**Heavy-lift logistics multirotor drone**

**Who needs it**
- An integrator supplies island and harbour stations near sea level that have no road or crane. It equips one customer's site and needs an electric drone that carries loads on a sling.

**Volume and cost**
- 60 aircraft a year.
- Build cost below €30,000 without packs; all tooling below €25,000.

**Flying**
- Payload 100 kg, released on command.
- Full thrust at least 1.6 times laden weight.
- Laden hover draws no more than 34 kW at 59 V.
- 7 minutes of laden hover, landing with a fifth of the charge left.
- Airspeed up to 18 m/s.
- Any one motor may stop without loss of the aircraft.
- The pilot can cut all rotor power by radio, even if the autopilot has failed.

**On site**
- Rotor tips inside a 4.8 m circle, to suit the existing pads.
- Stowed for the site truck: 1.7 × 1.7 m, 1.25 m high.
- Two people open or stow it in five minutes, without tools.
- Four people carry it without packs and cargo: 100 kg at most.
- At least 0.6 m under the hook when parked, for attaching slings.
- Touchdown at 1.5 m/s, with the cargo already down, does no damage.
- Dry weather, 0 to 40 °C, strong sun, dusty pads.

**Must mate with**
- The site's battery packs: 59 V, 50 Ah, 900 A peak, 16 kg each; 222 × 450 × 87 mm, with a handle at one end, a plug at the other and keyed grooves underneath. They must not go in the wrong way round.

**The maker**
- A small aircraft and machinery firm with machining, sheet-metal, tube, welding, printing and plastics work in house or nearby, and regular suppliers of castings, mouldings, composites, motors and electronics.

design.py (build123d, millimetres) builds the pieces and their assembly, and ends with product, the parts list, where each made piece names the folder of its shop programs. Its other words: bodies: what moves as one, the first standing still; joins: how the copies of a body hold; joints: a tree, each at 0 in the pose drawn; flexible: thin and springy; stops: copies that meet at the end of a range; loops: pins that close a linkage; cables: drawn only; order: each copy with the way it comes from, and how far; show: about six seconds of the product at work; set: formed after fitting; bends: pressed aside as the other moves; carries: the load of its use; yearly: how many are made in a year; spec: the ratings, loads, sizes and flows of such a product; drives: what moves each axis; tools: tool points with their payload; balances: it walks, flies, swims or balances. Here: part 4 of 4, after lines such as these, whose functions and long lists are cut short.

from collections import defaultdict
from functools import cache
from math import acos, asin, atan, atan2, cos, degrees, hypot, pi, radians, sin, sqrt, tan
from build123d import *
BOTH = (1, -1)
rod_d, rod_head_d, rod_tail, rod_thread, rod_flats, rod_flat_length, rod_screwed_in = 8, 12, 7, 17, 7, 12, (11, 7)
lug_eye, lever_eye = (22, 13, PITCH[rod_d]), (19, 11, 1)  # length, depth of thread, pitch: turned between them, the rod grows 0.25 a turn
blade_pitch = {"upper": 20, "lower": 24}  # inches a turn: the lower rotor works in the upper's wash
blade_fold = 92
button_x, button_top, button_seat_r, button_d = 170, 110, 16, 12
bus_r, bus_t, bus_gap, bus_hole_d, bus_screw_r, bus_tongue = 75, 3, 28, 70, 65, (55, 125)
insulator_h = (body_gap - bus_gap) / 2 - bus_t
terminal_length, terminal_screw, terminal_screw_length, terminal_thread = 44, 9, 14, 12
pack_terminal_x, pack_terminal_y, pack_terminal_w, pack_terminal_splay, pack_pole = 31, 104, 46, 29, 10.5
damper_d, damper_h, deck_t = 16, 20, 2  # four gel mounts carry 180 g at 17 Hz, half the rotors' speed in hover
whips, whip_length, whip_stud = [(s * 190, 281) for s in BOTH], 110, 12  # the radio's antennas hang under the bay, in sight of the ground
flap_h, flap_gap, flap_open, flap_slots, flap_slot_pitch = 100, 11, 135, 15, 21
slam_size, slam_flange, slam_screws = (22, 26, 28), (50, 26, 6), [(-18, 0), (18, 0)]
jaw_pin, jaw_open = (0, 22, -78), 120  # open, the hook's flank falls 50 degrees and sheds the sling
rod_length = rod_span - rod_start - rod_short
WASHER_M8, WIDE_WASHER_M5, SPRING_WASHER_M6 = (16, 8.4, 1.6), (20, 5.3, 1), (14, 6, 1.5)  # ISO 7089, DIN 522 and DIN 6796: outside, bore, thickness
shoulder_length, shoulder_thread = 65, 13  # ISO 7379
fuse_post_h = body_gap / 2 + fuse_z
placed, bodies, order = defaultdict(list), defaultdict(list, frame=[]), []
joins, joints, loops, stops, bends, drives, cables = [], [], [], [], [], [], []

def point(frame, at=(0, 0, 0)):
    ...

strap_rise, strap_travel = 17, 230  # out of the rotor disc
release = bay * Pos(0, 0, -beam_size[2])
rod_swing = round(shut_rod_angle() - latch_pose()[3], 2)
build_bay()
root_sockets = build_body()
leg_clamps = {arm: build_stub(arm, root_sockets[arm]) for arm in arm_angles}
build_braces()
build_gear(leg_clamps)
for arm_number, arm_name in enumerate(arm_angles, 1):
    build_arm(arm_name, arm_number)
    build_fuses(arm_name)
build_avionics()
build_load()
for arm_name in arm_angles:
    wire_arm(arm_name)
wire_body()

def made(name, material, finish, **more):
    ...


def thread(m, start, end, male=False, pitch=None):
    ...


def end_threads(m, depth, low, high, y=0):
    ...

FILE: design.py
def eye_threads(length, depth, pitch):
    return [thread(rod_d, (0, 0, length), (0, 0, length - depth), pitch=pitch)]


def moving(ending, value):
    return {joint["name"]: value for joint in joints if joint["name"].endswith(ending)}


BLACK, CARBON, GREY = "#1b1c1f anodised", "#2e2f31 anodised", "#58595a anodised"
standard_screws = {"Button": "ISO7380", "Cap": "ISO4762", "Sunk": "ISO10642"}
rivets = {"Hinge rivet": "4.8 x 14", "Socket rivet": "4.8 x 12", "Clamp rivet": "4.8 x 12", "Tee rivet": "4.8 x 10", "Sheet rivet": "4 x 8", "Leaf rivet": "3.2 x 10"}
frameless_motor = "frameless outrunner motor set 123 x 32, 36 slots 42 poles, 59 V 12 kW peak, 60 rpm/V"
cargo_release = "electric cargo release actuator 300 kg, 59 V 150 W, self-locking worm gear"
friction_hinge = "torque hinge 20 x 68, 1 N m"
slam_latch = "spring-loaded slam latch with pull knob, bolt 14 x 18, 9 stroke, 15 N"

product = {
    "name": "Folding coaxial heavy-lift cargo drone",
    "yearly": 60,
    "pieces": {
        **made("Canopy", "ASA", "#eeefe6 plastic"),
        **made("Canopy gasket", "foam", "black foam"),
        **made("Canopy block", "aluminium 6061-T6", BLACK),
        **made("Bottom plate", "aluminium 7075-T6", CARBON),
        **made("Top plate", "aluminium 7075-T6", CARBON),
        **made("Side web", "aluminium 7075-T6", CARBON),
        **made("Standoff", "aluminium 6061-T6", BLACK),
        **made("Antenna mast", "aluminium 6061-T6", BLACK),
        **made("Busbar", "copper", "orange paint"),
        **made("Return busbar", "copper", "black paint"),
        **made("Avionics deck", "aluminium 7075-T6", CARBON),
        **made("Hub board", "FR4", "green"),
        **made("Bay tray", "aluminium 5052-H32", BLACK),
        **made("Bay fascia", "aluminium 5052-H32", GREY),
        **made("Bay back", "aluminium 5052-H32", GREY),
        **made("Bay divider", "aluminium 5052-H32", GREY),
        **made("Bay flap", "aluminium 5052-H32", GREY),
        **made("Pack rail", "acetal (POM)", "black plastic"),
        **made("Pack guide", "acetal (POM)", "black plastic"),
        **made("Pack seal", "foam", "black foam"),
        **made("Pack bulkhead", "aluminium 5052-H32", BLACK),
        **made("Pack buffer", "rubber EPDM", "black rubber"),
        **made("Lead guard", "aluminium 5052-H32", BLACK),
        **made("Cargo post", "aluminium 7075-T6", BLACK),
        **made("Cargo hanger", "aluminium 7075-T6", BLACK),
        **made("Cargo bearer", "aluminium 7075-T6", BLACK),
        **made("Cargo beam", "aluminium 7075-T6", BLACK),
        **made("Root socket", "aluminium 7075-T6", BLACK),
        **made("Dowel", "alloy steel 42CrMo4", "nickel"),
        **made("Arm stub", "aluminium 7075-T6", CARBON),
        **made("Stub liner", "PC", "black plastic"),
        **made("Arm liner", "PC", "black plastic"),
        **made("Root ring", "silicone", "#ecebd2 rubber"),
        **made("Brace collar", "aluminium 6061-T6", BLACK),
        **made("Brace end", "aluminium 6061-T6", BLACK),
        **made("Brace tube", "aluminium 7075-T6", CARBON),
        **made("Fixed hinge half", "aluminium 7075-T6", BLACK),
        **made("Moving hinge half", "aluminium 7075-T6", BLACK),
        **made("Pivot bush", "phosphor bronze", "bronze"),
        **made("Latch lever", "aluminium 7075-T6", BLACK),
        **made("Latch rod", "alloy steel 42CrMo4", "nickel", threads=[thread(rod_d, (0, 0, 0), (0, 0, rod_thread), True, lug_eye[2]),
                                                                      thread(rod_d, (0, 0, rod_length), (0, 0, rod_length - rod_thread), True, lever_eye[2])]),
        **made("Rod eye", "stainless steel 303", "stainless steel", threads=eye_threads(*lug_eye)),
        **made("Lever eye", "stainless steel 303", "stainless steel", threads=eye_threads(*lever_eye)),
        **made("Rod pin", "alloy steel 42CrMo4", "nickel"),
        **made("Lever pin", "alloy steel 42CrMo4", "nickel"),
        **made("Latch keeper", "aluminium 7075-T6", BLACK),
        **made("Lever catch", "stainless spring steel 301", "blackened steel", flexible=True),
        **made("Outer arm", "aluminium 7075-T6", CARBON),
        **made("Motor clamp", "aluminium 6061-T6", BLACK),
        **made("Controller clamp", "aluminium 6061-T6", BLACK),
        **made("Motor plate", "aluminium 6061-T6", BLACK),
        **made("Lead cover", "ASA", "black plastic"),
        **made("Motor base", "aluminium 6061-T6", BLACK),
        **made("Motor bell", "aluminium 6061-T6", "#34363a anodised"),
        **made("Motor shaft", "alloy steel 42CrMo4", "nickel"),
        **made("Bearing spacer", "aluminium 7075-T6", BLACK),
        **made("Shaft cap", "stainless steel 303", "stainless steel"),
        **made("Propeller hub", "aluminium 7075-T6", BLACK),
        **made("Clamp bar", "aluminium 7075-T6", BLACK),
        **made("Blade sleeve", "alloy steel 42CrMo4", "nickel"),
        **made("Blade bush", "phosphor bronze", "bronze"),
        **made("Leg clamp", "aluminium 6061-T6", BLACK),
        **made("Leg sleeve", "aluminium 6061-T6", BLACK),
        **made("Frame tee", "aluminium 6061-T6", BLACK),
        **made("Rung tee", "aluminium 6061-T6", BLACK),
        **made("Skid tee", "aluminium 6061-T6", BLACK),
        **made("Upper leg", "aluminium 7075-T6", CARBON),
        **made("Lower leg", "aluminium 7075-T6", CARBON),
        **made("Rung", "aluminium 7075-T6", CARBON),
        **made("Skid", "aluminium 7075-T6", CARBON),
        **made("Frame rail", "aluminium 7075-T6", CARBON),
        **made("Frame bar", "aluminium 7075-T6", CARBON),
        **made("Skid foot", "rubber EPDM", "dark grey rubber"),
        **{f"{name} {hand}": {"bought": f"folding propeller blade 54 x {blade_pitch[level]} inch, {sense}", "material": "carbon fibre", "finish": "#3a3b3d plastic", "grams": 270}
           for level, name in (("upper", "Blade"), ("lower", "Lower blade")) for hand, sense in (("CCW", "counter-clockwise"), ("CW", "clockwise"))},
        "Hook tape": {"bought": "self-adhesive hook tape 20 x 160", "material": "fabric", "finish": "black fabric", "grams": 2, "flexible": True},
        "Blade strap": {"bought": "loop tape 20 x 400", "material": "fabric", "finish": "black fabric", "grams": 5, "flexible": True},
        "Stator": {"bought": frameless_motor, "material": "copper", "finish": "copper", "grams": 1190},
        "Magnet ring": {"bought": frameless_motor, "material": "steel", "finish": "steel", "grams": 530},
        "Speed controller": {"bought": "potted sensorless speed controller 59 V 250 A, pulse and CAN throttle", "material": "aluminium", "finish": BLACK, "grams": 380},
        "Bearing outer ring": {"bought": "BEARING 6004"},
        "Bearing inner ring": {"bought": "BEARING 6004"},
        "Tube plug": {"bought": "tube end plug 50 x 3", "material": "TPE", "finish": "black rubber", "grams": 8},
        "Battery pack": {"bought": "lithium battery pack 16S 59 V 50 Ah, 900 A peak, with handle, keyed grooves, protection, thermistor, heater, 900 A fuse, precharging main switch and 12 V 50 mA standby output", "material": "ABS", "finish": "black plastic", "grams": 16000},
        "Pack socket": {"bought": "keyed two-pole blind-mate battery socket 900 A, for floating panel mounting, with data pins", "material": "PBT-GF30", "finish": "black plastic", "grams": 260},
        "Socket bush": {"bought": "flanged isolating bush 14 x 7 of soft silicone, 5 N/mm sideways", "material": "silicone", "finish": "black rubber", "grams": 1},
        "Pack terminal": {"bought": "keyed two-pole busbar connector 900 A", "material": "PBT-GF30", "finish": "#e0a020 plastic", "grams": 140,
                          "threads": [t for s in BOTH for t in end_threads(6, terminal_thread, -bus_gap / 2, bus_gap / 2, s * pack_pole)]},
        "Arm terminal": {"bought": "tubular crimp lug 16 mm2 M6, tinned, with shrink sleeve", "material": "copper", "finish": "tin", "grams": 7},
        "Arm fuse": {"bought": "bolt-down fuse MEGA 250 A 70 V, M6 holes", "material": "copper", "finish": "black plastic", "grams": 12},
        "Fuse post": {"bought": "hexagon standoff insulator 19 x 52 M6", "material": "PBT-GF30", "finish": "#a02018 plastic", "grams": 34, "threads": end_threads(6, terminal_thread, 0, fuse_post_h)},
        "Fused tap": {"bought": "bolt-on holder with mini blade fuse 5 A 80 V, M6 tab", "material": "copper", "finish": "black plastic", "grams": 10},
        "Tap lug": {"bought": "crimp ring lug 1.5 mm2 M6, tinned", "material": "copper", "finish": "tin", "grams": 1},
        "Terminal screw": {"bought": "socket cap screw M6 x 14 with captive conical spring washer", "material": "steel", "finish": "zinc steel", "grams": 7,
                           "threads": [thread(6, (0, 0, 0), (0, 0, SPRING_WASHER_M6[2] - terminal_screw_length), True)]},
        "Insulator": {"bought": "busbar insulator 16 x 18 M5", "material": "PBT-GF30", "finish": "#a02018 plastic", "grams": 9, "threads": end_threads(5, 7, 0, insulator_h)},
        "Bus spacer": {"bought": "busbar insulator 16 x 28 M5", "material": "PBT-GF30", "finish": "#a02018 plastic", "grams": 12, "threads": end_threads(5, 7, 0, bus_gap)},
        "Grommet": {"bought": "rubber grommet 48 x 44 x 3", "material": "rubber EPDM", "finish": "black rubber", "grams": 4},
        "Hand hole plug": {"bought": "blind rubber grommet 80 x 3, pierced 10", "material": "rubber EPDM", "finish": "black rubber", "grams": 40},
        "Port grommet": {"bought": "oval rubber grommet 38 x 12 x 3", "material": "rubber EPDM", "finish": "black rubber", "grams": 1},
        "Small grommet": {"bought": "rubber grommet 14 x 10 x 3", "material": "rubber EPDM", "finish": "black rubber", "grams": 1},
        "Tray grommet": {"bought": "rubber grommet 14 x 10 x 2", "material": "rubber EPDM", "finish": "black rubber", "grams": 1},
        **{name: {"bought": f"blind rivet ISO 15983 {size}", "material": "stainless steel", "finish": "stainless steel", "set": True} for name, size in rivets.items()},
        "Regulator": {"bought": "fused DC converter 59 V to 12 V 5 A", "material": "aluminium", "finish": BLACK, "grams": 110},
        "Flight controller": {"bought": "flight controller with triple inertial unit, two supplies, two CAN buses and three serial ports, 12 V 3 W", "material": "aluminium", "finish": "dark grey paint", "grams": 110},
        "Radio": {"bought": "fan-cooled data radio with serial port, two stop outputs and two antenna jacks, wide-range supply, 12 V 6 W", "material": "aluminium", "finish": BLACK, "grams": 130},
        "Radio antenna": {"bought": "bulkhead whip antenna 2.4 GHz, 110 long, M8 stud", "material": "ABS", "finish": "black plastic", "grams": 20, "threads": [thread(8, (0, 0, 0), (0, 0, whip_stud), True)]},
        "Satellite receiver": {"bought": "RTK satellite receiver with antenna, 12 V 1 W", "material": "ABS", "finish": "black plastic", "grams": 35, "threads": [thread(5, (0, 0, 0), (0, 0, 9))]},
        "Arming button": {"bought": "two-pole changeover latching push switch 12 mm IP67, 24 V 2 A", "material": "PA6", "finish": "#e6e7df plastic", "grams": 8, "threads": [thread(button_d, (0, 0, 0), (0, 0, -12), True, 1)]},
        "Damper": {"bought": "silicone gel vibration mount 16 x 20 M3, stud and nut, 0.5 N/mm", "material": "silicone", "finish": "black rubber", "grams": 6,
                   "threads": [thread(3, (0, 0, 0), (0, 0, -6), True), thread(3, (0, 0, damper_h), (0, 0, damper_h - 6))]},
        "Release case": {"bought": cargo_release, "material": "aluminium", "finish": BLACK, "grams": 1200},
        "Release jaw": {"bought": cargo_release, "material": "stainless steel", "finish": "stainless steel", "grams": 90},
        "Fixed leaf": {"bought": friction_hinge, "material": "stainless steel", "finish": "stainless steel", "grams": 20},
        "Moving leaf": {"bought": friction_hinge, "material": "stainless steel", "finish": "stainless steel", "grams": 18},
        "Pivot bolt": {"bought": "shoulder screw ISO 7379 10 x 65 M8, class 12.9, zinc flake coated", "material": "alloy steel 42CrMo4", "finish": "zinc steel", "grams": 55,
                       "threads": [thread(8, (0, 0, -shoulder_length), (0, 0, -shoulder_length - shoulder_thread), True)]},
        "Slam latch case": {"bought": slam_latch, "material": "aluminium", "finish": BLACK, "grams": 35, "threads": [thread(4, (x, y, 0), (x, y, -slam_flange[2])) for x, y in slam_screws]},
        "Slam latch bolt": {"bought": slam_latch, "material": "aluminium", "finish": BLACK, "grams": 30},
        "Blade spring": {"bought": "disc spring DIN 2093 C 31.5 x 16.3 x 0.8", "material": "stainless spring steel 301", "finish": "stainless steel", "grams": 4, "flexible": True},
        "Button nut": {"bought": "ISO4035 M12x1"},
        "Thin nut M8": {"bought": "ISO4035 M8"},
        "Locknut M5": {"bought": "ISO7040 M5"},
        "Locknut M8": {"bought": "ISO7040 M8"},
        "Washer M8": {"bought": "ISO7089 M8"},
        "Clinch nut": {"bought": "CLINCH M5"},
        "Clinch nut M6": {"bought": "CLINCH M6"},
        "Clinch stud": {"bought": "STUD M6x12"},
        "Socket standoff": {"bought": "STANDOFF M5x12"},
        "Wide washer M5": {"bought": "wide washer DIN 522 5.3 x 20 x 1", "material": "stainless steel", "finish": "stainless steel", "grams": 2},
        "Board standoff": {"bought": "STANDOFF M3x10"},
        "Pin clip": {"bought": "DIN6799 5"},
        # Every screw without a locknut goes in with thread locker, which is not drawn
        **{name: {"bought": f"{standard_screws[name.split()[0]]} {name.split()[2]}", "finish": "stainless steel"} for name in placed if " screw M" in name},
    },
    "bodies": bodies,
    "joins": joins,
    "joints": joints,
    "loops": loops,
    "stops": stops,
    "bends": bends,
    "drives": drives,
    "tools": [{"on": "Release jaw-1", "at": point(release, (0, 0, jaw_pin[2] - 4)), "payload_kg": 100}],
    "carries": [{"on": ["Release jaw-1"], "newtons": 981}],
    "balances": True,
    # Lift: at 214 kg the rotors hover at 2100 rpm with 15 N m above and 19 below, 30 kW at the shafts. At 2800 rpm a pair gives 530 + 436 N with 29 and 35 N m,
    # 1.84 times the weight at sea level.
    # 59 V rail: two 16-cell 50 Ah packs in parallel; with drives of 88 %, 34 kW and 600 A in hover, and 85 kW and 1640 A at full thrust, sagging to 52 V.
    # One pack alone bears hover for a landing. Each pack holds its own fuse, monitor and main switch, so its poles are dead until it is switched on;
    # a 95 mm2 pair runs from each socket to the busbars.
    # Motors: at 60 rpm/V, 2800 rpm takes 47 V and 35 N m takes 220 A. Each has its own 250 A controller, fed from the busbars by a 16 mm2 pair with a 250 A fuse,
    # and three 16 mm2 phase leads; no brakes or encoders. A 4-way lead brings it the flight controller's throttle twice, as pulses and on the motors' bus.
    # 12 V rails, 0.6 A each: each has its own fused tap, 2-way lead, 5 A regulator and inlet fuse, and the two are not joined. The flight controller takes both (15-way and
    # 10-way leads), and each feeds one satellite receiver (4-way leads). The radio with its fan (6-way lead) draws on both, through a fuse, a resistor and a diode each,
    # so that a short in it loads neither regulator to its limit. Two coaxial leads join it to its antennas.
    # Data: the radio and each receiver have a serial port of their own; the packs' monitors share a bus that carries nothing else.
    # Cargo release: it takes 59 V, 2.5 A, by a 2-way lead from a third fused tap. It opens only on a train of pulses, which come through an optocoupler (2-way lead).
    # Stop: each pack's main switch is held on through its 5-way lead, the rest contact of a stop relay and one pole of the arming button (5-way lead), all in series.
    # The pilot's stop sets the radio's two stop outputs, which pull in the relays without the flight controller. Each relay then holds itself on its pack's 12 V standby
    # output (17 mA), so the busbars stay dead until the button is released and pressed again. In the air the flight controller bridges the button, but not the relays,
    # so a bouncing contact can't drop the aircraft; released, the button shuts those bridges off by its other contacts, and so always cuts.
    "cables": cables,
    "order": order,
    "show": [
        {"move": {**moving("strap", strap_travel), "flap": flap_open}, "seconds": 0.7},
        {"move": moving("rod", rod_swing), "seconds": 1.7},
        {"move": moving(("blade A", "blade B"), blade_fold), "seconds": 0.8},
        {"move": {**moving("rotor", 900), "cargo jaw": jaw_open}, "seconds": 2, "steady": True},
    ],
    "spec": {"grams": 110000, "volts": 59, "watts": 34000, "hot": {"Battery pack-1": 45, "Battery pack-2": 45}},
}
